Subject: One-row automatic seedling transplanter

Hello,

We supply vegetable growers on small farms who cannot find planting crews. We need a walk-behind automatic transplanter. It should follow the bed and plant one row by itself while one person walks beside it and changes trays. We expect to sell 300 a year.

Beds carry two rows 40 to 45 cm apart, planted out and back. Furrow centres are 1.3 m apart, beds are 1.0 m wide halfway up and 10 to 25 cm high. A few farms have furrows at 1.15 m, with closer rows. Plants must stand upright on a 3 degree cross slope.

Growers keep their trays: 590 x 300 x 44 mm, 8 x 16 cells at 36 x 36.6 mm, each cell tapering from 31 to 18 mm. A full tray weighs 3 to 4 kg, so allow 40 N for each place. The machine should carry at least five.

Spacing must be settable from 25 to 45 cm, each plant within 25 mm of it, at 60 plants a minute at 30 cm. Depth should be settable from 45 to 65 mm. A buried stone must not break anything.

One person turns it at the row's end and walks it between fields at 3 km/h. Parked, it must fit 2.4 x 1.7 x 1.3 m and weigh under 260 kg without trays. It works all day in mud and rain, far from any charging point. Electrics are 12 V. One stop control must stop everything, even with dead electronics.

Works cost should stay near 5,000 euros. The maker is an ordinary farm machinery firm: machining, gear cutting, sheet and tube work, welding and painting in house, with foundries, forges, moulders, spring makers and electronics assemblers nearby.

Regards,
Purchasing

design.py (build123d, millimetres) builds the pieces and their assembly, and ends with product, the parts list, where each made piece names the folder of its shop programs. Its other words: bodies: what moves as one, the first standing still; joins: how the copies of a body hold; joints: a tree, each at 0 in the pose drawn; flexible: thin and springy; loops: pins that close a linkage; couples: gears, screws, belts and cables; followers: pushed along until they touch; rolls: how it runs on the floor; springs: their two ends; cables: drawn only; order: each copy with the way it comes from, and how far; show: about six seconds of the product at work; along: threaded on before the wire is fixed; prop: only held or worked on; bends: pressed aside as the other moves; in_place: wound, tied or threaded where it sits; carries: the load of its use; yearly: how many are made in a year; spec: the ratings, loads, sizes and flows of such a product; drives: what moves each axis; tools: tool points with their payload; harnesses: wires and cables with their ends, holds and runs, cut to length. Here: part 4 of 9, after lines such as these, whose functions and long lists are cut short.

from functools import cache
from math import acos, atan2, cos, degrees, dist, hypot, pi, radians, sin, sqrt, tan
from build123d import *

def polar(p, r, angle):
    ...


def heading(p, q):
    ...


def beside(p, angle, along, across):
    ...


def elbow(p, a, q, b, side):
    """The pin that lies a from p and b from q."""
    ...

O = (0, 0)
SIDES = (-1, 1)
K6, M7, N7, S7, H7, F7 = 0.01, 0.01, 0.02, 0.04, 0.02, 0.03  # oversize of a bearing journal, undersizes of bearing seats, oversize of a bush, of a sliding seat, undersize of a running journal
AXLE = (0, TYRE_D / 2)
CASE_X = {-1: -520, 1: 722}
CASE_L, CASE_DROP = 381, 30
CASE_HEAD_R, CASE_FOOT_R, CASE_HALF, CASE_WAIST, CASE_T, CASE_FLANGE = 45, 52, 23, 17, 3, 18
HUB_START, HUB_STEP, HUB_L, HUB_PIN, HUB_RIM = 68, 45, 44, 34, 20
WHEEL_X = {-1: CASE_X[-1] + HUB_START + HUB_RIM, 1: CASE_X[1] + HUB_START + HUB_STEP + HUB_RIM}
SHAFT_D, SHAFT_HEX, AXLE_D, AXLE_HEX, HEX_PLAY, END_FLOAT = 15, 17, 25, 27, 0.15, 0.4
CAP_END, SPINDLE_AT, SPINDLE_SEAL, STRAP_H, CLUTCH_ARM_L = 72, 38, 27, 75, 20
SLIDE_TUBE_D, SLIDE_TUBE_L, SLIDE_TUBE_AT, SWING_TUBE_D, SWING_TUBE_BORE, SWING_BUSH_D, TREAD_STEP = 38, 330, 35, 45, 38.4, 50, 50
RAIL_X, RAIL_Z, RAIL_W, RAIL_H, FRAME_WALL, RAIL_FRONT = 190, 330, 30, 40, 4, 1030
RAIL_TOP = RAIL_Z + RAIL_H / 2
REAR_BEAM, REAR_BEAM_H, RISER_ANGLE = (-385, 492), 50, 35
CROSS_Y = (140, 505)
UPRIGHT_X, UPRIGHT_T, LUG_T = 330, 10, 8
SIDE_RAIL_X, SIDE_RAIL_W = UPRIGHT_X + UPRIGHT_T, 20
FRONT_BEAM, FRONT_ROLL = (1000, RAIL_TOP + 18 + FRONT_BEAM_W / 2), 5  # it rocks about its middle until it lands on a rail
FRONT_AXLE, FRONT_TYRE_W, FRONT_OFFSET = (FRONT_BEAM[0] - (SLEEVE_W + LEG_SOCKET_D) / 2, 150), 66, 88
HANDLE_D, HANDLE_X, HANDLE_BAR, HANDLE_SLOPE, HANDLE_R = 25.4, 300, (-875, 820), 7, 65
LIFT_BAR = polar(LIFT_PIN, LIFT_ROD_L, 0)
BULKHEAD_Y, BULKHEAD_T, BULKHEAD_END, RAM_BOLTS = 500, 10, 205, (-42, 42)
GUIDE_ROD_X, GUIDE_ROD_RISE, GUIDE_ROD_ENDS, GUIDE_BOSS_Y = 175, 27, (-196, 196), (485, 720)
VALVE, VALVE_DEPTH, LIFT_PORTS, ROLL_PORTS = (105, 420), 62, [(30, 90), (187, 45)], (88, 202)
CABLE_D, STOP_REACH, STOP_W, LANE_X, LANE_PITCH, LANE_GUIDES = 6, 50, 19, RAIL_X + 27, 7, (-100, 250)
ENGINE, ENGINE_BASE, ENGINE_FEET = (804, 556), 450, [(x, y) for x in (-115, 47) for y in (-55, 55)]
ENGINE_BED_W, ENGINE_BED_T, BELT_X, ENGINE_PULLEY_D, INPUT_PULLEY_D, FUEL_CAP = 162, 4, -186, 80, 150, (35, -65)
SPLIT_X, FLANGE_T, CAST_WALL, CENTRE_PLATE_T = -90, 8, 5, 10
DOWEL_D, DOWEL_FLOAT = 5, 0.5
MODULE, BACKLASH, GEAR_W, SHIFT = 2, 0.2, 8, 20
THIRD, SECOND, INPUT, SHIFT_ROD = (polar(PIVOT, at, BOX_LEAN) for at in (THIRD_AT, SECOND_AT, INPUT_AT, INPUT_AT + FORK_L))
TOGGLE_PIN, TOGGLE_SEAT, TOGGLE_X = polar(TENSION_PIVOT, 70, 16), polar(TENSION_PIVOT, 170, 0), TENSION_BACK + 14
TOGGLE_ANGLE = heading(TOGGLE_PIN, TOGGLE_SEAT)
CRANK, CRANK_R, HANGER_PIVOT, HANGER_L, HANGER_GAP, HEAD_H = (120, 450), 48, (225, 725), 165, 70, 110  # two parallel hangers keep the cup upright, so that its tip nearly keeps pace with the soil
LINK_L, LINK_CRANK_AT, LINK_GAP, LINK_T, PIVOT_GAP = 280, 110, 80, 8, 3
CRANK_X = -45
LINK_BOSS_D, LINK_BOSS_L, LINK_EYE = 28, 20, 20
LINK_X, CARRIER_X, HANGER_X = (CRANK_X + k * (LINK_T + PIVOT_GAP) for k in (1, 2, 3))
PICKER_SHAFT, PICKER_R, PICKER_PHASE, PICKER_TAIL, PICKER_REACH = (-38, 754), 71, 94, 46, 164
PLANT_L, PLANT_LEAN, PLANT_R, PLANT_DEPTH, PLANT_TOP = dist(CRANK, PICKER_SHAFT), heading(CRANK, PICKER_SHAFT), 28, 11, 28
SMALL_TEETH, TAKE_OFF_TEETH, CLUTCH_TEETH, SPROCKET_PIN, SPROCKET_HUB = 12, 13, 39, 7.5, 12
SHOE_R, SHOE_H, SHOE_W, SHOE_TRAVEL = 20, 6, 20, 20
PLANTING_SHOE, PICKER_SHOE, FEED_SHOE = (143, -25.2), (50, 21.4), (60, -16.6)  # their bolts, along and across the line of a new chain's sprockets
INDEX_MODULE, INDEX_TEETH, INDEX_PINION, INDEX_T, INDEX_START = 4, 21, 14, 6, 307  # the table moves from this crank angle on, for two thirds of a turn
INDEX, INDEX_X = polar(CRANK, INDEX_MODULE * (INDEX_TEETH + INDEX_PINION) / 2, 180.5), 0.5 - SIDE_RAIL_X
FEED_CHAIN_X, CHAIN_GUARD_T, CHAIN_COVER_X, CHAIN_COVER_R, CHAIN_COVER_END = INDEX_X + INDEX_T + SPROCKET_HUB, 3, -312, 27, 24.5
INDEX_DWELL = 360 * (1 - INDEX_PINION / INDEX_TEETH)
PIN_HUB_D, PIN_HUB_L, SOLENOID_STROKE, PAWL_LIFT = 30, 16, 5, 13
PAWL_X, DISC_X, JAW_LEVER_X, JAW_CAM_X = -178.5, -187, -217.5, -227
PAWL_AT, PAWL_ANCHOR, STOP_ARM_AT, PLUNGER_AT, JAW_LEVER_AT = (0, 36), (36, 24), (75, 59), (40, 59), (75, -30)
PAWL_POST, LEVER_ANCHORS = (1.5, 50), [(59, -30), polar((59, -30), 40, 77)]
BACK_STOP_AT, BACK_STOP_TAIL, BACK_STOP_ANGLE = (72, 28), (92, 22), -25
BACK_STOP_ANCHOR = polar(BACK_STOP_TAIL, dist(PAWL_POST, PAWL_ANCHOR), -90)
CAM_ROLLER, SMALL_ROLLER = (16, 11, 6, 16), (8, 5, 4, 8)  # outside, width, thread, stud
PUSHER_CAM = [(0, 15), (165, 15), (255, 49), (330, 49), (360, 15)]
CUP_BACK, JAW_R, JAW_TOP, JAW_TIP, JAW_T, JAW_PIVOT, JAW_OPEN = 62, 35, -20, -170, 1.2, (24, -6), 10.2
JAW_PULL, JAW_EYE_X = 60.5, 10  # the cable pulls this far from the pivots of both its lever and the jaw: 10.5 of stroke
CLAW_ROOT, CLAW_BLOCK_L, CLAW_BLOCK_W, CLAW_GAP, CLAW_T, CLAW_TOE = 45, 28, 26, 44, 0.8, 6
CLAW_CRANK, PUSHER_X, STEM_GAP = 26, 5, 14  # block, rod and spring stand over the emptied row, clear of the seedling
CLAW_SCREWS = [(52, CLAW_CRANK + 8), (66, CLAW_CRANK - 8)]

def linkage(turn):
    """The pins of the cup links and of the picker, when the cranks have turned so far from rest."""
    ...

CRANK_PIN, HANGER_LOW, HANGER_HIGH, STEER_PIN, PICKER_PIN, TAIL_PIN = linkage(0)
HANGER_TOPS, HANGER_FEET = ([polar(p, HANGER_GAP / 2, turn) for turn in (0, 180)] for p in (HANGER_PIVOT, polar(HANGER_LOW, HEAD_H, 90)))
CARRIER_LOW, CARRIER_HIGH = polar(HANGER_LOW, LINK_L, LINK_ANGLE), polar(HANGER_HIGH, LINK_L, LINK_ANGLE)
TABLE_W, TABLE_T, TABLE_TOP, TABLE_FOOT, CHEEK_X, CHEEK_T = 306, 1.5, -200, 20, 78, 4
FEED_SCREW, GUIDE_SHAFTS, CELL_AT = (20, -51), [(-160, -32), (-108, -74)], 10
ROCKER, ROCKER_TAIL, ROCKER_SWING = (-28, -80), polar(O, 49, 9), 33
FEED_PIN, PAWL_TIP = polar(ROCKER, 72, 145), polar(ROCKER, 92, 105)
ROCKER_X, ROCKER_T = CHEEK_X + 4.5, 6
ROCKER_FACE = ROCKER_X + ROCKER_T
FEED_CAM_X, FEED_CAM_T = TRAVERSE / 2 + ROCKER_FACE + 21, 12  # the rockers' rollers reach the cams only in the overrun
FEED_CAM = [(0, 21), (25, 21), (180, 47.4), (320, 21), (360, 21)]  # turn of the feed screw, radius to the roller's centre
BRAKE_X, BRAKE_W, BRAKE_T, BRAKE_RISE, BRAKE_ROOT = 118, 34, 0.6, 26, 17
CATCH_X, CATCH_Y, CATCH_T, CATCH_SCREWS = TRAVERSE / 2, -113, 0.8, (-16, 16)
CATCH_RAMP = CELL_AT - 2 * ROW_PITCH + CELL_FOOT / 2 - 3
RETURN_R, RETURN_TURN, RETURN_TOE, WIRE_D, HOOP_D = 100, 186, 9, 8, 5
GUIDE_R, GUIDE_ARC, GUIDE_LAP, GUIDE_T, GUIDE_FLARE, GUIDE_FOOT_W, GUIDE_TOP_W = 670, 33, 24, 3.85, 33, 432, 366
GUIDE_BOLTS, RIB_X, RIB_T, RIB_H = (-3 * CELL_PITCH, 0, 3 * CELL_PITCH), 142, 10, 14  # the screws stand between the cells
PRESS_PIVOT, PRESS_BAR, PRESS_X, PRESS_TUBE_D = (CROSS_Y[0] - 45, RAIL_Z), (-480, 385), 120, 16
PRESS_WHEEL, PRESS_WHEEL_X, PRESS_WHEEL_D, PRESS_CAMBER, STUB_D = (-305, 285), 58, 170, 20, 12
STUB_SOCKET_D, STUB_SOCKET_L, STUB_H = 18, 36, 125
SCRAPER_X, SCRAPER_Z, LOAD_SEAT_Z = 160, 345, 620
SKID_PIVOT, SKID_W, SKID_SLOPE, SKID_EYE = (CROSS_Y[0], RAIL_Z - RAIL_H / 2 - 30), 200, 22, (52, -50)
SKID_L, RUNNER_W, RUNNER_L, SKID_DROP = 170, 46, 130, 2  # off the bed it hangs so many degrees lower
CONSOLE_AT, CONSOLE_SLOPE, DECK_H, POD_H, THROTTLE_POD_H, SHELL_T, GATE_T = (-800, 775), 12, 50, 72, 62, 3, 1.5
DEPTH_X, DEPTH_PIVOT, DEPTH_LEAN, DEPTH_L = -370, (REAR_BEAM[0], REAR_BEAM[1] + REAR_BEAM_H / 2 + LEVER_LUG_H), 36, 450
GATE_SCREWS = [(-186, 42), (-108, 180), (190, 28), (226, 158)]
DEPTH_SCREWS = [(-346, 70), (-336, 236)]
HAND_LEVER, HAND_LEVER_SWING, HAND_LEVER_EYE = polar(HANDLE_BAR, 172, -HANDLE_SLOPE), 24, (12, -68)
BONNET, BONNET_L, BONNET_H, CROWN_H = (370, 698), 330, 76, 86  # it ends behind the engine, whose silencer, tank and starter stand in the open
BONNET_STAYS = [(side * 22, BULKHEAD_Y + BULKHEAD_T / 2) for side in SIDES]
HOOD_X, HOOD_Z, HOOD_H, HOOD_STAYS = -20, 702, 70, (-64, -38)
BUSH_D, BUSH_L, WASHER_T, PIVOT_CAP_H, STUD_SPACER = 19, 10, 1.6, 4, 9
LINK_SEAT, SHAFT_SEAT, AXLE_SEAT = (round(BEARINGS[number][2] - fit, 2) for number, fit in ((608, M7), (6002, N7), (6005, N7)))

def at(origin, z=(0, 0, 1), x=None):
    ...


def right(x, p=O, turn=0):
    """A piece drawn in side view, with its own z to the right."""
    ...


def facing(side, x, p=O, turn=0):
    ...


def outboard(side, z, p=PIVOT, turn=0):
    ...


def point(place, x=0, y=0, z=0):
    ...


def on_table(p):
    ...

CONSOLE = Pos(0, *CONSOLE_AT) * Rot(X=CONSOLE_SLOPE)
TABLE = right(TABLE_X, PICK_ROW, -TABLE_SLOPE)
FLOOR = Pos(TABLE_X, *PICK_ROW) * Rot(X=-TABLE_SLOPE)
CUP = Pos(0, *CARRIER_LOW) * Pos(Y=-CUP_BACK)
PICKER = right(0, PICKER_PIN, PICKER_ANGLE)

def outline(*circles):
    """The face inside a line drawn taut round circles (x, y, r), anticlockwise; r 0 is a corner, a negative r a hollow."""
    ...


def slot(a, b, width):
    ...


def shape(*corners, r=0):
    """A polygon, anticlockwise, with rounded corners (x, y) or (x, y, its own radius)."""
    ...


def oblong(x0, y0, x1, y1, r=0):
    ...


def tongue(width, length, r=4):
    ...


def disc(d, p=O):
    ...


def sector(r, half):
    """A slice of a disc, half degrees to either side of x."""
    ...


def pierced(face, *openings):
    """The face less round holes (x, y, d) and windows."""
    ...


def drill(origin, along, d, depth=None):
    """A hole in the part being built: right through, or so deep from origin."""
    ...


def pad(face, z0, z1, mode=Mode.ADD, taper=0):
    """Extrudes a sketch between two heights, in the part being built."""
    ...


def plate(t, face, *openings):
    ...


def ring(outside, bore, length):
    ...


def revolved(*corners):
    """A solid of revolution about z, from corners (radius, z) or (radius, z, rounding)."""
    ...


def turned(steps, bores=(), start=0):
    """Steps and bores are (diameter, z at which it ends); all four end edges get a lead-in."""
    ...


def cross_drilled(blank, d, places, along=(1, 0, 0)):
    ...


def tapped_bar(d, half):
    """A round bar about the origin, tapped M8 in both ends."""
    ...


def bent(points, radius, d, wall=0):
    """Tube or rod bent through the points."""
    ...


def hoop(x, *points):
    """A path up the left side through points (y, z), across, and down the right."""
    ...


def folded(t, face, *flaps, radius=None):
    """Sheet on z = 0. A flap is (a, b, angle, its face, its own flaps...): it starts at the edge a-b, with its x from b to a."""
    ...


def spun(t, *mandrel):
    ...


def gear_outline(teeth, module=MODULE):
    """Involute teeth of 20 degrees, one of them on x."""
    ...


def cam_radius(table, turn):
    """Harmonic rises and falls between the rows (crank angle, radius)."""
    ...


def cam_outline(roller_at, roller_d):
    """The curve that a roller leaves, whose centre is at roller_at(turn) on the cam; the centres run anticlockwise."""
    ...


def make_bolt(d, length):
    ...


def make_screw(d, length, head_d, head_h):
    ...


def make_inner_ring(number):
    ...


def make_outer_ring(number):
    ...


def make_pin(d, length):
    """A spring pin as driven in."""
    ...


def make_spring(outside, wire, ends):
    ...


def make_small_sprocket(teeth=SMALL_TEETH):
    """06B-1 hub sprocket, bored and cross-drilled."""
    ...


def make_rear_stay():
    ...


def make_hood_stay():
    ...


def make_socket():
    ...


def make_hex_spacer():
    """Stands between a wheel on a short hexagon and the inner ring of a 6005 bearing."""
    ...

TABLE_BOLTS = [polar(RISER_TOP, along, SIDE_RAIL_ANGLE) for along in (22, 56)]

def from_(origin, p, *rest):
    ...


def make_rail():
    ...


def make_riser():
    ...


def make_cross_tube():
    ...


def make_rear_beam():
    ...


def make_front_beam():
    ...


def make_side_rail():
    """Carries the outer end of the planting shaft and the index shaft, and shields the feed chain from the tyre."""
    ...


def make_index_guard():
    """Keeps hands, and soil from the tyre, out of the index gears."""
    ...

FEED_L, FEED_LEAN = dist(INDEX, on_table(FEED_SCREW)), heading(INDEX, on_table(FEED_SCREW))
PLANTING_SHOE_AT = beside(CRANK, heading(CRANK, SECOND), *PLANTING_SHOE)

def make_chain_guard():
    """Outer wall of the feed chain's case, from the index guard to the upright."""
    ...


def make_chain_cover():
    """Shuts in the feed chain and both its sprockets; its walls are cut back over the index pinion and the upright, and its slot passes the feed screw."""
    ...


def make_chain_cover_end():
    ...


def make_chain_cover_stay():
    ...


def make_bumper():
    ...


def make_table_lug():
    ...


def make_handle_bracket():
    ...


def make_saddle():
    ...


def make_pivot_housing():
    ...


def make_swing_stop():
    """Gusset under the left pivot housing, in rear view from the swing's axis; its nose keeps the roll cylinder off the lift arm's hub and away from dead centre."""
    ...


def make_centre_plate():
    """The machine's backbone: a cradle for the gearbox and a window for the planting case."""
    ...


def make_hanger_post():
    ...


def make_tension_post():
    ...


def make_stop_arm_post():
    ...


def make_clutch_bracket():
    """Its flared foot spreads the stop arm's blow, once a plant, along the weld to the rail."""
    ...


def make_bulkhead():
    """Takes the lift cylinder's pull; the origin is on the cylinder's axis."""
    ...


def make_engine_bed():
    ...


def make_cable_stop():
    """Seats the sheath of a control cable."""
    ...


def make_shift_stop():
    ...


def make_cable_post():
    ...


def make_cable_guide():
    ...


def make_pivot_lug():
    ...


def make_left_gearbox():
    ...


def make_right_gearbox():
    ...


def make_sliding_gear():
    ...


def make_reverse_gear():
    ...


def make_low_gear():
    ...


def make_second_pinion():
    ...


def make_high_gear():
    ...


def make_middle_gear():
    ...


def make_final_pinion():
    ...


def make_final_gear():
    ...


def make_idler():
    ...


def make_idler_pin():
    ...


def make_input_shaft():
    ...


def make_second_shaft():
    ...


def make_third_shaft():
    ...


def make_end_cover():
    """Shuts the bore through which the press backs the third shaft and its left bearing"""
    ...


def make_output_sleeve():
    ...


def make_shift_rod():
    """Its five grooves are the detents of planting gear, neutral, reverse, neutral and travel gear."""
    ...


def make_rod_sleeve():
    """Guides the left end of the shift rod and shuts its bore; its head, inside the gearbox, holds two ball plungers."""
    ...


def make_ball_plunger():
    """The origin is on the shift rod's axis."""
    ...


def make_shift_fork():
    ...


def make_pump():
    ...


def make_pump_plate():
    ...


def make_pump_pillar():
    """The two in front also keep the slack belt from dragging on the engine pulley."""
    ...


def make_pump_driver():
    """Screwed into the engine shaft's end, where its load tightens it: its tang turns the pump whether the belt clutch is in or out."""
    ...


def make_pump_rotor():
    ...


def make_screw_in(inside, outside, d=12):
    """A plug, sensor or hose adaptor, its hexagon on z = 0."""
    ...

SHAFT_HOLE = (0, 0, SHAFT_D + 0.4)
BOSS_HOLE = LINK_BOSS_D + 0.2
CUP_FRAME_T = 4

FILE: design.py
CUP_FRAME_W = JAW_R + 4 + CUP_FRAME_T
JAW_EYE = (JAW_R + 1.5, JAW_PIVOT[1] - JAW_PULL)


def make_carrier():
    back = CUP_BACK - CUP_FRAME_W
    return plate(LINK_T, outline((0, 0, 18), (LINK_GAP, 0, 18), (LINK_GAP / 2, 42, -30), (8, back, 0), (-18, back, 0)), (0, 0, BOSS_HOLE), (LINK_GAP, 0, BOSS_HOLE), (JAW_PIVOT[1], back, 6))


def make_cup_frame():
    w = CUP_FRAME_W - 2 * CUP_FRAME_T
    flap = pierced(tongue(80, 24, 6), *[(40 + side * JAW_PIVOT[0], 12 - CUP_FRAME_T - JAW_PIVOT[1], 4) for side in SIDES])
    return folded(CUP_FRAME_T, pierced(oblong(-40, -w, 40, w), (0, 0, 58.2)), ((-40, -w), (40, -w), -90, flap), ((40, w), (-40, w), -90, flap))


def make_cup_stop():
    """Seats the sheath of the jaw cable, in line with the yoke's cheek."""
    y = CUP_FRAME_W - CUP_FRAME_T
    return plate(6, outline((y + 12, 8, 0), (y, 8, 0), (y - 20, -42, -20), (*JAW_EYE, 10)), (*JAW_EYE, 8))


FUNNEL_MANDREL = [(25.5, 1), (28, 1, 2), (28, 18, 6), (43, 46)]


def make_funnel():
    return spun(1, *FUNNEL_MANDREL)


JAW_PROFILE = [(6, JAW_TIP), (JAW_R, JAW_TOP - 36, 60), (JAW_R, JAW_TOP)]
JAW_BLANK = shape((-JAW_TOP - 4, -64), (4 - JAW_TIP, -18), (4 - JAW_TIP, 18), (-JAW_TOP - 4, 64), r=4)


def jaw_form(under):
    """The beak as a solid, lying along x: its outside (under = 0) or its inside."""
    corners = [(-z, r - under, *rounding) for r, z, *rounding in JAW_PROFILE]
    tip, mouth = polar(corners[0], 10, heading(corners[1], corners[0])), (corners[2][0] - 10, corners[2][1])
    with BuildPart() as piece:
        revolve(shape((mouth[0], 0), (tip[0], 0), tip, corners[1], mouth), Axis.X)
    return piece.part


def make_jaw():
    """Half of the beak."""
    with BuildPart() as piece:
        add(jaw_form(0))
        add(jaw_form(JAW_T), mode=Mode.SUBTRACT)
        pad(oblong(-JAW_TOP, -40, -JAW_TIP, 40), 0.1, 40, Mode.INTERSECT)
    return piece.part


def make_jaw_yoke():
    """The finger on one cheek works in the fork of the other jaw's yoke, so both jaws open alike; the leg below it takes the cable. A cheek's sizes are (down, inward)."""
    root = JAW_R - 3
    pivot, anchor = (JAW_TOP - JAW_PIVOT[1], root - JAW_PIVOT[0]), (15, 12)
    start, end = [(0, 0), (24, 0), (24, root - 2, 2), (0, root - 2, 2)], [(-23, 1, 6)]
    eye = (JAW_TOP - JAW_EYE[1], root - JAW_EYE_X)
    finger = shape(*start[:2], (25, 4, 2), (eye[0] + 7, eye[1] - 7, 6), (eye[0] + 7, root - 2, 6), start[3], (0, 20, 2), (-11, 22, 1), (-10, root, 3), (-14, root + 5, 2), (-18.2, root, 3), (-15.5, root - 6, 2), (-15.5, 21, 1), (-23, 18, 2), *end)
    fork = shape(*start[:3], (-3, root - 2), (-5, root + 5, 1), (-10, root + 5, 1), (-10, root - 7, 2), (-18, root - 7, 2), (-18, root + 5, 1), (-23, root + 5, 1), *end)
    finger, fork = (pierced(cheek, (*pivot, 5.2), (*anchor, 4)) for cheek in (finger, fork))
    return folded(3, oblong(0, -root, 24, root), ((24, root), (0, root), -90, pierced(finger, (*eye, 6))), ((0, -root), (24, -root), -90, Pos(24, 0) * fork.mirror(Plane.YZ)))


def make_picker_arm():
    face = outline((-PICKER_TAIL, 0, 12), (0, 0, LINK_EYE), *[(*p, 8) for p in CLAW_SCREWS[::-1]])
    return plate(LINK_T, face, (-PICKER_TAIL, 0, 8), (0, 0, BOSS_HOLE), *[(*p, 4) for p in CLAW_SCREWS])


YOKE_X = PUSHER_X - LINK_T / 2
PUSHER_CAM_X = YOKE_X - 6.5


def make_picker_pin():
    return cross_drilled(turned([(8, LINK_X + LINK_BOSS_L), (12, PUSHER_CAM_X + 6), (6, YOKE_X + LINK_T)], start=CRANK_X), 3, [CRANK_X + LINK_T / 2], (0, 1, 0))


def make_pusher_cam():
    """Fast to the crank pin: it draws the pusher back as the claws enter a cell, and lets it go while the cup rises to meet the plug."""
    roller_at = lambda turn: polar(O, cam_radius(PUSHER_CAM, turn), heading(*linkage(turn)[4:]) + turn)
    return plate(6, cam_outline(roller_at, SMALL_ROLLER[0]), (0, 0, 12.2))


CLAW_SEAT = Pos(CLAW_ROOT, CLAW_CRANK - CLAW_BLOCK_W / 2)


def make_claw_block():
    with BuildPart() as piece:
        pad(pierced(CLAW_SEAT * oblong(0, 0, CLAW_BLOCK_L, CLAW_BLOCK_W), *[(*p, 4.5) for p in CLAW_SCREWS]), -CLAW_GAP / 2, CLAW_GAP / 2)
        drill((CLAW_ROOT, CLAW_CRANK, PUSHER_X), (1, 0, 0), 8)
    return piece.part


def make_claw(side):
    """Its blade is cranked from the block to the middle of the cell, and toes in."""
    w, end = CLAW_BLOCK_W, CLAW_ROOT + CLAW_BLOCK_L + 1
    middle, tip = CLAW_CRANK + w / 2, PICKER_REACH - end
    blade = shape(O, (w, 0), (middle + 6, 30, 14), (middle + 3, tip, 2.5), (middle - 3, tip, 2.5), (middle - 6, 40, 10))
    root = pierced(CLAW_SEAT * oblong(0, 0, CLAW_BLOCK_L + 1, w), *[(*p, 4.5) for p in CLAW_SCREWS])
    return folded(CLAW_T, root, ((end, middle - w), (end, middle), -side * CLAW_TOE, blade), radius=5)


def make_left_claw():
    return make_claw(-1)


def make_right_claw():
    return make_claw(1)


def make_claw_spacer():
    return ring(8, 4.4, -LINK_X - LINK_T - CLAW_GAP / 2 - CLAW_T)


PUSHER_PIN, PUSHER_STROKE, YOKE_END, PUSHER_END, PAD_T = -PUSHER_CAM[0][1], PUSHER_CAM[2][1] - PUSHER_CAM[0][1], 40, 159, 2  # with the pusher out


def make_pusher_yoke():
    """Its slot rides on the end of the crank pin, which takes the cam's side thrust."""
    face = shape((PUSHER_PIN - 7, -8, 6), (YOKE_END + 3, -8, 6), (YOKE_END + 3, 6, 2), (YOKE_END, 10, 2), (YOKE_END, CLAW_CRANK + 6, 1), (YOKE_END - 9, CLAW_CRANK + 6, 4), (YOKE_END - 12, 8, 4), (PUSHER_PIN - 7, 8, 6))
    return plate(LINK_T, face, slot((-0.5, 0), (PUSHER_STROKE + 0.5, 0), 6.2), (PUSHER_PIN, 0, 4))


def make_pusher_rod():
    return turned([(7.94, PUSHER_END)], [(0, PUSHER_END - 10), (3.3, PUSHER_END - 7), (4, PUSHER_END)], YOKE_END)


def make_pusher_pad():
    """A fork round the stem, with a slot for each claw: drawn back, it closes the claws on the plug; going out, it opens them and strips the plug off."""
    claw = (CLAW_GAP + CLAW_T) / 2 - (PUSHER_END - CLAW_ROOT - CLAW_BLOCK_L) * tan(radians(CLAW_TOE))
    half = [(STEM_GAP / 2, 10, 5), (STEM_GAP / 2, -8, 1), (claw - 0.8, -8, 0.5), (claw - 0.8, 7, 0.4), (claw + 0.8, 7, 0.4), (claw + 0.8, -8, 0.5), (claw + 4.5, -8, 1), (claw + 4.5, 14, 6), (11, CLAW_CRANK + 6, 4)]
    return plate(PAD_T, shape(*half, *[(-x, y, r) for x, y, r in half[::-1]]), (-PUSHER_X, CLAW_CRANK, 4.2))


def make_pivot_spacer():
    return ring(12, 8.2, PIVOT_GAP)


def make_link_boss():
    """Two 608 bearings against a shoulder, so that the link can't tip on its pin."""
    return turned([(LINK_BOSS_D, LINK_BOSS_L)], [(LINK_SEAT, 7), (19, LINK_BOSS_L - 7), (LINK_SEAT, LINK_BOSS_L)])


def make_carrier_boss():
    return make_link_boss()


def make_ring_spacer():
    return ring(12, 8.2, LINK_BOSS_L - 14)


def make_stud_spacer():
    return ring(12, 6.2, STUD_SPACER)


def make_pivot_cap():
    """Clamps the inner ring; its brim keeps the link on the bearing, and soil off it."""
    return turned([(12, 1.5), (26, PIVOT_CAP_H)], [(8.2, PIVOT_CAP_H)])


# ---------------------------------------------------------------- tray table and row feeder

def make_upright():
    screw, upper, lower = (on_table(p) for p in (FEED_SCREW, *GUIDE_SHAFTS))
    face = outline((*TABLE_BOLTS[0], 16), (*TABLE_BOLTS[1], 16), (*screw, 20), (-290, 700, -50), (*upper, 14), (*lower, 14), (-360, 595, -40))
    holes = [(*screw, BUSH_D), *[(*p, 8.5) for p in (upper, lower, *TABLE_BOLTS)]]
    return plate(UPRIGHT_T, Pos(-screw[0], -screw[1]) * pierced(face, *holes))


def make_guide_shaft():
    return tapped_bar(SHAFT_D - 0.1, UPRIGHT_X)


INDEX_RIM = INDEX_MODULE * INDEX_TEETH / 2 - 1


def make_index_gear():
    """Its teeth turn the pinion once a plant; its plain rim locks the pinion, and so the table, while the claws are in the tray."""
    with BuildPart() as piece:
        pad(Rot(Z=180) * gear_outline(INDEX_TEETH, INDEX_MODULE), 0, INDEX_T)
        pad(pierced(sector(60, INDEX_DWELL / 2 + 180 / INDEX_TEETH), disc(INDEX_MODULE * (INDEX_TEETH - 2.5) - 0.5)), 0, INDEX_T, Mode.SUBTRACT)
        pad(sector(INDEX_RIM, INDEX_DWELL / 2), 0, INDEX_T)
        Hole(SHAFT_HOLE[2] / 2)
    return piece.part


def make_index_pinion():
    """Two of its teeth are one hollow shoe, which rests on the index gear's rim."""
    with BuildPart() as piece:
        pad(Rot(Z=180 / INDEX_PINION) * gear_outline(INDEX_PINION, INDEX_MODULE), 0, INDEX_T)
        pad(sector(INDEX_MODULE * (INDEX_PINION + 1) / 2, 180 / INDEX_PINION), 0, INDEX_T)
        pad(disc(2 * INDEX_RIM + 0.3, (dist(INDEX, CRANK), 0)), 0, INDEX_T, Mode.SUBTRACT)
        Hole(SHAFT_HOLE[2] / 2)
    return piece.part


def make_index_shaft():
    head = -SIDE_RAIL_X - SIDE_RAIL_W - 0.2
    return cross_drilled(turned([(20, head), (SHAFT_D - F7, FEED_CHAIN_X + 3)], start=head - 2.5), 5, [FEED_CHAIN_X - SPROCKET_PIN])


def make_tray_table():
    w, length = TABLE_W / 2 - TABLE_T, TABLE_FOOT - TABLE_TOP
    openings = [(x, TABLE_TOP + GUIDE_LAP / 2, 5.5) for x in GUIDE_BOLTS]
    for side in SIDES:
        openings += [Pos(side * (ROCKER_FACE + 7), 0) * oblong(-11, -84, 11, 8, 3), Pos(side * CATCH_X, CATCH_RAMP) * oblong(-13, -2, 13, 24, 1), *[(side * CATCH_X + x, CATCH_Y, 5.5) for x in CATCH_SCREWS],
                     Pos(side * BRAKE_X, TABLE_TOP) * oblong(-BRAKE_W / 2 - 1, 30, BRAKE_W / 2 + 1, 81, 1)]
    wall = tongue(length, 58, 14)
    return folded(TABLE_T, pierced(oblong(-w, TABLE_TOP, w, TABLE_FOOT), *openings), ((w, TABLE_TOP), (w, TABLE_FOOT), 90, wall), ((-w, TABLE_FOOT), (-w, TABLE_TOP), 90, wall))


def make_guide_rib():
    """Carries the tray guide; the origin is where the guide's curve starts."""
    centre, r, end = (0, -GUIDE_R), GUIDE_R - GUIDE_T - 0.1, 90 + GUIDE_ARC
    top, foot = r - GUIDE_R, GUIDE_LAP + 6
    face = outline((foot + 40, 0, 0), (foot, 0, 0), (foot, top, 0), (*centre, r), (*beside(centre, end, r, GUIDE_LAP - 2), 0), (*beside(centre, end, r - RIB_H + 4, GUIDE_LAP - 6), 4),
                   (*centre, RIB_H - r), (foot + 24, top - RIB_H + 6, 6))
    with BuildPart() as piece:
        pad(face, 0, RIB_T)
        drill((*beside(centre, end, r, GUIDE_LAP / 2), RIB_T / 2), (*polar(O, -1, end), 0), 5, RIB_H)
    return piece.part


def make_tray_catch():
    """Its hump stands between two rows of cells and holds the tray on the slope, until the pawls push the next row over it."""
    ramp = CATCH_RAMP - CATCH_Y
    face = pierced(shape((-23, -7, 3), (23, -7, 3), (23, 7, 3), (12, 7, 4), (12, ramp), (-12, ramp), (-12, 7, 4), (-23, 7, 3)), *[(x, 0, 5.5) for x in CATCH_SCREWS])
    return folded(CATCH_T, face, ((12, ramp), (-12, ramp), 45, oblong(0, 0, 24, 10), ((24, 10), (0, 10), -90, tongue(24, 6, 2))), radius=4 * CATCH_T)


def make_catch_clamp():
    return plate(3, oblong(-23, -7, 23, 7, 3), *[(x, 0, 5.5) for x in CATCH_SCREWS])


def make_tray_brake():
    """The tray presses each of its two bows down by 3.6, and they hold it against the return guides with 50 N each, so that it stops when the pawls do."""
    w, end = BRAKE_W, BRAKE_X + BRAKE_W / 2
    face = shape((-end, -9, 3), (end, -9, 3), (end, BRAKE_ROOT), (end - w, BRAKE_ROOT), (end - w, 9, 3), (w - end, 9, 3), (w - end, BRAKE_ROOT), (-end, BRAKE_ROOT))
    bow = (BRAKE_RISE, oblong(0, 0, w, 21.5), ((w, 21.5), (0, 21.5), -BRAKE_RISE, oblong(0, 0, w, 20), ((w, 20), (0, 20), -BRAKE_RISE, tongue(w, 6, 2))))
    return folded(BRAKE_T, pierced(face, *[(x, 0, 5.5) for x in GUIDE_BOLTS]), *[((side * BRAKE_X + w / 2, BRAKE_ROOT), (side * BRAKE_X - w / 2, BRAKE_ROOT), *bow) for side in SIDES], radius=4 * BRAKE_T)


def make_brake_clamp():
    end = BRAKE_X + BRAKE_W / 2
    return plate(3, oblong(-end, -9, end, 9, 3), *[(x, 0, 5.5) for x in GUIDE_BOLTS])


NUT_SCREWS = [polar(FEED_SCREW, 23, angle) for angle in (0, 180)]
STOP_R, STOP_ANGLE, PAWL_TAIL, PAWL_HEEL = 24, 165, (-13, 0), (4, -15)
FEEDER_ANCHOR, FEEDER_STOP = (-176, -66), polar(ROCKER, STOP_R, STOP_ANGLE)
TAIL_ANCHOR, PAWL_STOP = beside(FEED_PIN, 0, *PAWL_TAIL), beside(FEED_PIN, 0, PAWL_HEEL[0] + 2, PAWL_HEEL[1])


def make_carriage():
    """A channel under the table; its cheeks carry the guide bushes, the feeder and the follower nut."""
    w, y0, y1, top = CHEEK_X - 2 * CHEEK_T, -172, 10, -TABLE_T - 2 * CHEEK_T
    holes = [*[(*p, BUSH_D) for p in (*GUIDE_SHAFTS, ROCKER)], (*FEED_SCREW, 28), *[(*p, 5.5) for p in NUT_SCREWS], (*FEEDER_ANCHOR, 4), (*FEEDER_STOP, 4)]
    side_view = pierced(shape((y1, top), (y0, top), (-182, -24, 8), (-186, -74, 10), (-120, -93, 12), (-24, -100, 40), (52, -84, 26), (52, -18, 26), (y1, -16, 3)), *holes)
    cheek = Pos(-y0, top) * side_view.mirror(Plane.XZ)
    return folded(CHEEK_T, pierced(oblong(-w, y0, w, y1), oblong(-40, -140, 40, -25, 15)), ((-w, y1), (-w, y0), -90, cheek), ((w, y0), (w, y1), -90, Pos(y1 - y0, 0) * cheek.mirror(Plane.YZ)))


def make_feed_screw():
    """Plain self-reversing screw, one cell a turn and sixteen turns there and back."""
    blank = turned([(SHAFT_D - F7, 1 - FEED_CAM_X), (25, FEED_CAM_X - 1), (SHAFT_D - F7, UPRIGHT_X + 24)], start=-UPRIGHT_X - 24)
    return cross_drilled(blank, 5, [FEED_CHAIN_X + SPROCKET_PIN, *[side * (FEED_CAM_X + FEED_CAM_T + PIN_HUB_L / 2) for side in SIDES]])


def make_follower_nut():
    with BuildPart() as piece:
        pad(pierced(slot((0, -12), (0, 12), 38), (0, -23, 5), (0, 23, 5)), 0, 10)
        pad(disc(36), 10, 40)
        Hole(12.8)  # it floats on the screw; the guide shafts carry the table
    return piece.part


def make_feed_cam():
    """Feeds a row in 0.15 s, and brings the tray gently to rest."""
    def roller_at(back):
        r = cam_radius(FEED_CAM, 360 - back)
        return polar(O, r, heading(FEED_SCREW, elbow(ROCKER, hypot(*ROCKER_TAIL), FEED_SCREW, r, -1)) + back)
    return plate(FEED_CAM_T, cam_outline(roller_at, CAM_ROLLER[0]), SHAFT_HOLE)


def make_feeder_shaft():
    end = ROCKER_FACE + PIN_HUB_L
    return cross_drilled(turned([(SHAFT_D - 0.05, end)], start=-end), 5, [side * (end - PIN_HUB_L / 2) for side in SIDES])


def make_feeder_rocker():
    """At each end of the traverse a feed cam presses the roller on its tail down, and its pawl pushes the tray on by one row; the spring brings both back. The slot is its stop."""
    with BuildSketch() as stroke:
        SlotArc(Edge.make_circle(STOP_R, start_angle=STOP_ANGLE, end_angle=STOP_ANGLE + ROCKER_SWING), 4.2)
    face = outline((0, -1, 14), (*ROCKER_TAIL, 7.5), (*beside(O, heading(O, ROCKER_TAIL), 16, 21), -8), from_(ROCKER, FEED_PIN, 8), from_(ROCKER, PAWL_STOP, 7), (*polar(O, STOP_R, STOP_ANGLE + ROCKER_SWING), 7))
    return plate(ROCKER_T, face, SHAFT_HOLE, stroke.face(), (*ROCKER_TAIL, 6), from_(ROCKER, FEED_PIN, 5), from_(ROCKER, PAWL_STOP, 4))


def make_feed_pawl():
    """Pushing, its heel bears on a pin of the rocker; on the way back it ducks under the next cell."""
    (x, y), heel = from_(FEED_PIN, PAWL_TIP), PAWL_HEEL[0]
    face = outline((*PAWL_TAIL, 4.5), (-9, -10, -4), (heel - 4, PAWL_HEEL[1] - 3, 4), (heel + 3, -8, -3), (31, 26, 5), (x, y, 1.5), (-4, 46, -35))
    return plate(4, face, (0, 0, 6.2), (*PAWL_TAIL, 4))


RETURN_END = -90 - (RETURN_TURN - 180)
RETURN_CORNERS = [polar(FEED_SCREW, RETURN_R / cos(radians(RETURN_TURN / 4)), 90 - RETURN_TURN * k / 4) for k in (1, 3)]


def on_return(along, out=0):
    """A point of the empty tray's way back up behind the table."""
    return beside(FEED_SCREW, RETURN_END, RETURN_R + out, -along)


def toed(p):
    """The return guides lean in behind the table, to pass the legs of the handle with more than a finger's 25 (ISO 13854)."""
    top = FEED_SCREW[1] + RETURN_R
    return p[0], top - (top - p[1]) * cos(radians(RETURN_TOE))


RETURN_PATH = [(*p, 0) for p in ((TABLE_TOP + 20, FEED_SCREW[1] + RETURN_R), *RETURN_CORNERS, on_return(190))]
CROSS_WIRES, CROSS_WIRE_L = [polar(FEED_SCREW, RETURN_R + WIRE_D, -30), on_return(110, WIRE_D), on_return(180, WIRE_D)], 255

HOOP_PATH = [(-75, 0, 0), (-75, 340, 0), (75, 340, 0), (75, 0, 0)]


def make_return_guide():
    """Holds the tray's edge down on the table, then bends the emptied rows round under it."""
    return bent(RETURN_PATH, RETURN_R, WIRE_D)


def make_return_hoop():
    return bent(HOOP_PATH, 10, HOOP_D)


def make_cross_wire():
    return ring(WIRE_D, 0, CROSS_WIRE_L)


# ---------------------------------------------------------------- press wheels, scrapers and bed sensor

PRESS_ANGLE, PRESS_L = heading(PRESS_PIVOT, PRESS_BAR), dist(PRESS_PIVOT, PRESS_BAR)
PRESS_PATH = hoop(PRESS_X, (30, 0), (PRESS_L, 0))
STUB_KNEE = polar((PRESS_WHEEL_X, PRESS_WHEEL[1]), (PRESS_X + (PRESS_TUBE_D + STUB_SOCKET_D) / 2 - PRESS_WHEEL_X) / cos(radians(PRESS_CAMBER)), -PRESS_CAMBER)
STUB_PATH = [(0, 0, STUB_H), (0, 0, 0), (-116 * cos(radians(PRESS_CAMBER)), 0, 116 * sin(radians(PRESS_CAMBER)))]


def make_press_arm():
    return bent(PRESS_PATH, 40, PRESS_TUBE_D, 2)


def make_arm_eye():
    return plate(8, outline((30, -10, 0), (30, 10, 0), (0, 0, 13)), (0, 0, 10))


def make_stub_axle():
    return cross_drilled(bent(STUB_PATH, 24, STUB_D), 5, [STUB_H - STUB_SOCKET_L / 2], (0, 1, 0))


def make_stub_socket():
    return cross_drilled(turned([(STUB_SOCKET_D, STUB_SOCKET_L)], [(STUB_D + 0.2, STUB_SOCKET_L)]), 5, [STUB_SOCKET_L / 2], (0, 1, 0))


def make_press_wheel():
    half = [(STUB_D / 2 + 0.1, 19.5), (14, 19.5), (16, 4), (62, 4), (66, 20), (PRESS_WHEEL_D / 2, 20, 10)]
    return revolved(*[(c[0], -c[1], *c[2:]) for c in half], *half[::-1])


LOAD_ROD_Z = PRESS_BAR[1] + PRESS_TUBE_D / 2


def make_load_rod():
    return cross_drilled(ring(12, 0, LOAD_SEAT_Z - LOAD_ROD_Z + 44), 4, [LOAD_SEAT_Z - LOAD_ROD_Z + 34])


def make_load_bracket():
    rise = LOAD_SEAT_Z - REAR_BEAM[1] - REAR_BEAM_H / 2 - 12
    top = pierced(tongue(36, 72, 8), slot((18, 16), (18, 52), 13))
    return folded(4, oblong(-18, -48, 18, 10), ((-18, -48), (18, -48), 90, oblong(0, 0, 36, rise), ((36, rise), (0, rise), -90, top)))


def make_scraper_stem():
    rise = REAR_BEAM[1] - SCRAPER_Z
    return plate(6, oblong(-20, -20, 20, rise + 55, 5), (0, -8, 6), (0, 12, 6), slot((0, rise - 45), (0, rise + 40), 6.6))


def make_left_scraper():
    """Draws loose soil in toward the row."""
    face = pierced(shape((-14, -134), (0, -134, 4), (40, -62, 20), (72, -34, 4), (70, -14, 4), (20, -12, 6), (20, 26, 5), (-24, 26)), (0, -8, 6.6), (0, 12, 6.6))
    return folded(3, face, ((-24, 26), (-14, -134), -45, shape(O, (dist((-24, 26), (-14, -134)), 0), (135, 40, 6), (42, 36, 6))))


def make_right_scraper():
    with BuildPart() as piece:
        add(make_left_scraper())
        mirror(about=Plane.YZ, mode=Mode.REPLACE)
    return piece.part


def make_sensor_skid():
    """Its runners ride on the bed to either side of the cup and work the lift valve; off the bed it hangs by the horns of its ears on the cross tube."""
    w, (ahead, up) = SKID_W / 2 - 4, beside(O, -SKID_SLOPE - SKID_DROP, RAIL_W / 2 + 7, 42)
    ear = pierced(outline((0, 0, 0), (60, 0, 0), (30 + ahead, 16 + up, 7), (48, 34, -6), (14, 18, 12)), (30, 16, 10.3))
    runner = (oblong(0, 0, RUNNER_W, RUNNER_L), ((RUNNER_W, RUNNER_L), (0, RUNNER_L), 25, tongue(RUNNER_W, 30, 15)))
    return folded(2, pierced(oblong(-w, -SKID_L, w, 30), (*SKID_EYE, 5)), ((w, -30), (w, 30), 90, Pos(60, 0) * ear.mirror(Plane.YZ)), ((-w, 30), (-w, -30), 90, ear),
                  *[((x, -SKID_L), (x + RUNNER_W, -SKID_L), SKID_SLOPE, *runner) for x in (-w, w - RUNNER_W)])


# ---------------------------------------------------------------- springs and repeated places

def hooked(a, b):
    """The ends of a tension spring between two 4 mm anchor pins."""
    step = (Vector(b) - Vector(a)).normalized() * 2
    return tuple(Vector(a) + step), tuple(Vector(b) - step)


def by_crank(p):
    return (CRANK[0] + p[0], CRANK[1] + p[1])


DOG_SPRINGS = [(point(outboard(side, SPINDLE_AT + 4)), point(outboard(side, CAP_END - 15.5))) for side in SIDES]
PAWL_SPRING = hooked((PAWL_X + 10, *by_crank(PAWL_POST)), (PAWL_X + 10, *by_crank(PAWL_ANCHOR)))
BACK_STOP_SPRING = hooked(*((DISC_X - 4, *by_crank(p)) for p in (BACK_STOP_TAIL, BACK_STOP_ANCHOR)))
JAW_SPRING = hooked(*(point(CUP, side * 20, -45, JAW_TOP - 15) for side in SIDES))
LEVER_SPRING = hooked(*((JAW_LEVER_X - 5.5, *by_crank(p)) for p in LEVER_ANCHORS))
PUSHER_SPRING = [point(PICKER, x, CLAW_CRANK, PUSHER_X) for x in (CLAW_ROOT + CLAW_BLOCK_L, PUSHER_END)]
FEED_PAWL_X = ROCKER_FACE + 0.25
FEEDER_SPRINGS = [hooked(*(point(TABLE, *p, side * (FEED_PAWL_X + 10)) for p in (FEEDER_ANCHOR, TAIL_ANCHOR))) for side in SIDES]
LOAD_SPRING = (0, PRESS_BAR[0], LOAD_ROD_Z), (0, PRESS_BAR[0], LOAD_SEAT_Z)
TOGGLE_SPRING = (TOGGLE_X, *polar(TOGGLE_PIN, 15, TOGGLE_ANGLE)), (TOGGLE_X, *TOGGLE_SEAT)
# outside, wire, ends as fitted, active coils, free length
SPRINGS = {"dog": (25, 1.6, DOG_SPRINGS[0], 2, 29), "pawl": (6, 0.7, PAWL_SPRING, 34, 32), "jaw": (9, 1.1, JAW_SPRING, 15, 29), "pusher": (10.5, 1, PUSHER_SPRING, 22, 110),
           "feeder": (12, 1.1, FEEDER_SPRINGS[0], 34, 56), "load": (18, 2.5, LOAD_SPRING, 44, 270), "toggle": (15, 2, TOGGLE_SPRING, 24, 145)}


def make_dog_spring():
    return make_spring(*SPRINGS["dog"][:3])


def make_pawl_spring():
    return make_spring(*SPRINGS["pawl"][:3])


def make_jaw_spring():
    return make_spring(*SPRINGS["jaw"][:3])


def make_pusher_spring():
    return make_spring(*SPRINGS["pusher"][:3])


def make_feeder_spring():
    return make_spring(*SPRINGS["feeder"][:3])


def make_load_spring():
    return make_spring(*SPRINGS["load"][:3])


def make_toggle_spring():
    return make_spring(*SPRINGS["toggle"][:3])


def backward(x, y, z):
    """A piece drawn in rear view, with its own z to the rear."""
    return at((x, y, z), (0, -1, 0), (1, 0, 0))


def forward(x, y, z):
    return at((x, y, z), (0, 1, 0), (1, 0, 0))


def in_case(side, depth, p, turn=0):
    return facing(side, SPLIT_X + side * depth, p, turn)


def on_console(p, height):
    return CONSOLE * Pos(*p, height)


CASE_TURN, CASE_FLOOR, PANEL_H = 180 + CASE_DROP, CASE_HALF - CASE_T, DECK_H + GATE_T
HUBS = [right(x, AXLE) for x in (WHEEL_X[-1] - HUB_RIM, WHEEL_X[1] - HUB_RIM, CASE_X[1] + HUB_START)]
LEG_X = {side: WHEEL_X[side] - side * FRONT_OFFSET for side in SIDES}
ROCK_PIN = forward(0, ENGINE[0] + ENGINE_BED_W / 2, FRONT_BEAM[1])
STUBS = [Pos(side * STUB_KNEE[0], PRESS_WHEEL[0], STUB_KNEE[1]) * Rot(Z=90 - 90 * side) for side in SIDES]
PRESS_WHEELS = [stub * Rot(Y=PRESS_CAMBER - 90) * Pos(Z=dist(STUB_KNEE, (PRESS_WHEEL_X, PRESS_WHEEL[1]))) for stub in STUBS]
LINK_PIVOTS = [right(LINK_X, CRANK_PIN), right(HANGER_X, HANGER_TOPS[0])] + [right(CARRIER_X, p) for p in (HANGER_LOW, HANGER_HIGH, CARRIER_LOW, CARRIER_HIGH, STEER_PIN, TAIL_PIN)]
HANGER_PIVOTS = [right(HANGER_X, p) for p in (HANGER_TOPS[1], *HANGER_FEET)]
WIDE_PIVOTS = LINK_PIVOTS[:6] + [PICKER * Pos(Z=LINK_X)]
JAWS = [CUP * Rot(Z=90 - 90 * side) for side in SIDES]
HAND_LEVERS = [right(side * HANDLE_X, HAND_LEVER, -HANDLE_SLOPE) for side in SIDES]
SKID = Pos(0, *SKID_PIVOT) * Rot(X=SKID_SLOPE) * Pos(Z=-20)
SCREW_AT = on_table(FEED_SCREW)
CATCHES = [FLOOR * Pos(side * CATCH_X, CATCH_Y) for side in SIDES]
FEED_ROLLERS = [TABLE * Pos(*ROCKER) * at((*ROCKER_TAIL, side * ROCKER_FACE), (0, 0, side)) for side in SIDES]
BRAKE = FLOOR * Pos(0, TABLE_TOP + GUIDE_LAP / 2, -TABLE_T - GUIDE_T - BRAKE_T)
GUIDE = FLOOR * Pos(0, TABLE_TOP, -TABLE_T) * Rot(X=GUIDE_ARC / 2)
CLUTCH_BRACKET_X = -RAIL_X - RAIL_W / 2
JAW_LEVER_EYE = (JAW_LEVER_X + 3, *by_crank((JAW_LEVER_AT[0], JAW_LEVER_AT[1] - JAW_PULL)))
CABLE_STOPS = {"jaw lever": backward(JAW_LEVER_EYE[0] + STOP_REACH, JAW_LEVER_EYE[1] - 50, JAW_LEVER_EYE[2]) * Rot(Z=90),
               "skid": Pos(SKID_EYE[0], CROSS_Y[0] + 10, RAIL_TOP) * Rot(Z=180),
               "depth": Pos(DEPTH_X + 2, REAR_BEAM[0] - RAIL_W / 2, REAR_BEAM[1]) * Rot(Z=180)}
COVER_SCREWS = [Pos(*p, BONNET[1] + CROWN_H) for p in BONNET_STAYS] + [Pos(x, HANGER_TOPS[0][0], HOOD_Z + HOOD_H) for x in HOOD_STAYS]
GATE_FIXINGS = [on_console(p, h) for h, places in ((POD_H, GATE_SCREWS), (DECK_H, DEPTH_SCREWS)) for p in places]
PLATE_FACE_X = SPLIT_X + FLANGE_T + CENTRE_PLATE_T
GUIDE_ROD_Z = LIFT_BAR[1] + GUIDE_ROD_RISE
ON_VALVE = backward(VALVE[0], BULKHEAD_Y, VALVE[1])
SHOE_BRACKET_X = RAIL_W / 2 - RAIL_X
SHOES = [right(SHOE_BRACKET_X + 6, PLANTING_SHOE_AT, heading(CRANK, SECOND)), right(SPLIT_X - SHOE_W / 2, beside(CRANK, PLANT_LEAN, *PICKER_SHOE), PLANT_LEAN + 180),
         right(CHAIN_GUARD_T + 1 - SIDE_RAIL_X, beside(INDEX, FEED_LEAN, *FEED_SHOE), FEED_LEAN)]
SLOT_COVERS = [SHOES[1] * Pos(Z=SHOE_W / 2) * Rot(Y=90 - 90 * side) * Pos(Z=PLANT_DEPTH + CAST_WALL) for side in SIDES]

if __name__ == "__main__":
    rail = make_rail()
    riser = make_riser()
    cross_tube = make_cross_tube()
    rear_beam = make_rear_beam()
    front_beam = make_front_beam()
    bumper = make_bumper()
    table_lug = make_table_lug()
    handle_bracket = make_handle_bracket()
    saddle = make_saddle()
    pivot_housing = make_pivot_housing()
    swing_stop = make_swing_stop()
    centre_plate = make_centre_plate()
    bulkhead = make_bulkhead()
    hanger_post = make_hanger_post()
    tension_post = make_tension_post()
    clutch_bracket = make_clutch_bracket()
    stop_arm_post = make_stop_arm_post()
    engine_bed = make_engine_bed()
    pivot_lug = make_pivot_lug()
    load_bracket = make_load_bracket()
    socket = make_socket()
    rear_stay = make_rear_stay()
    hood_stay = make_hood_stay()
    cable_stop = make_cable_stop()
    shift_stop = make_shift_stop()
    cable_post = make_cable_post()
    cable_guide = make_cable_guide()
    swing_bush = ring(SWING_BUSH_D + 2 * S7, SWING_TUBE_D + 0.03, 25)
    side_rail = make_side_rail()
    chain_guard = make_chain_guard()
    chain_cover = make_chain_cover()
    chain_cover_end = make_chain_cover_end()
    chain_cover_stay = make_chain_cover_stay()
    bush = ring(BUSH_D + S7, SHAFT_D + 0.06, BUSH_L)
    long_bush = ring(BUSH_D + S7, SHAFT_D + 0.06, SIDE_RAIL_W)
    index_guard = make_index_guard()
    left_gearbox = make_left_gearbox()
    right_gearbox = make_right_gearbox()
    bearing_6002_inner = make_inner_ring(6002)
    bearing_6002_outer = make_outer_ring(6002)
    bearing_6005_inner = make_inner_ring(6005)
    bearing_6005_outer = make_outer_ring(6005)
    shaft_seal = ring(26, SHAFT_D, 7)
    axle_seal = ring(40, AXLE_D, 4.5)
    end_cover = make_end_cover()
    output_sleeve = make_output_sleeve()
    third_shaft = make_third_shaft()
    second_shaft = make_second_shaft()
    input_shaft = make_input_shaft()
    sliding_gear = make_sliding_gear()
    reverse_gear = make_reverse_gear()
    low_gear = make_low_gear()
    second_pinion = make_second_pinion()
    high_gear = make_high_gear()
    middle_gear = make_middle_gear()
    final_pinion = make_final_pinion()
    final_gear = make_final_gear()
    hex_spacer = make_hex_spacer()
    idler = make_idler()
    needle_cage = ring(18, 14, GEAR_W)
    idler_pin = make_idler_pin()
    shift_rod = make_shift_rod()
    rod_sleeve = make_rod_sleeve()
    ball_plunger = make_ball_plunger()
    rod_bush = ring(16 + S7, 10, 10)
    rod_seal = ring(16, 9.2, 4)
    shift_fork = make_shift_fork()
    spring_pin_4x24 = make_pin(4, 24)
    dowel_5x14 = turned([(DOWEL_D, 14)])
    bolt_m6x16 = make_bolt(6, 16)
    bolt_m6x25 = make_bolt(6, 25)
    oil_plug = make_screw_in(12, 6)
    drain_plug = make_screw_in(12, 6)
    speed_sensor = make_screw_in(16, 22)
    hose_adaptor = make_screw_in(12, 20)
    suction_adaptor = make_screw_in(14, 20, 18)
    pump = make_pump()
    pump_rotor = make_pump_rotor()
    pump_plate = make_pump_plate()
    pump_pillar = make_pump_pillar()
    pump_driver = make_pump_driver()
    cap_screw_m6x80 = make_screw(6, 80, 10, 6)
    small_sprocket = make_small_sprocket()
    take_off_sprocket = make_small_sprocket(TAKE_OFF_TEETH)
    spring_pin_5x26 = make_pin(5, 26)
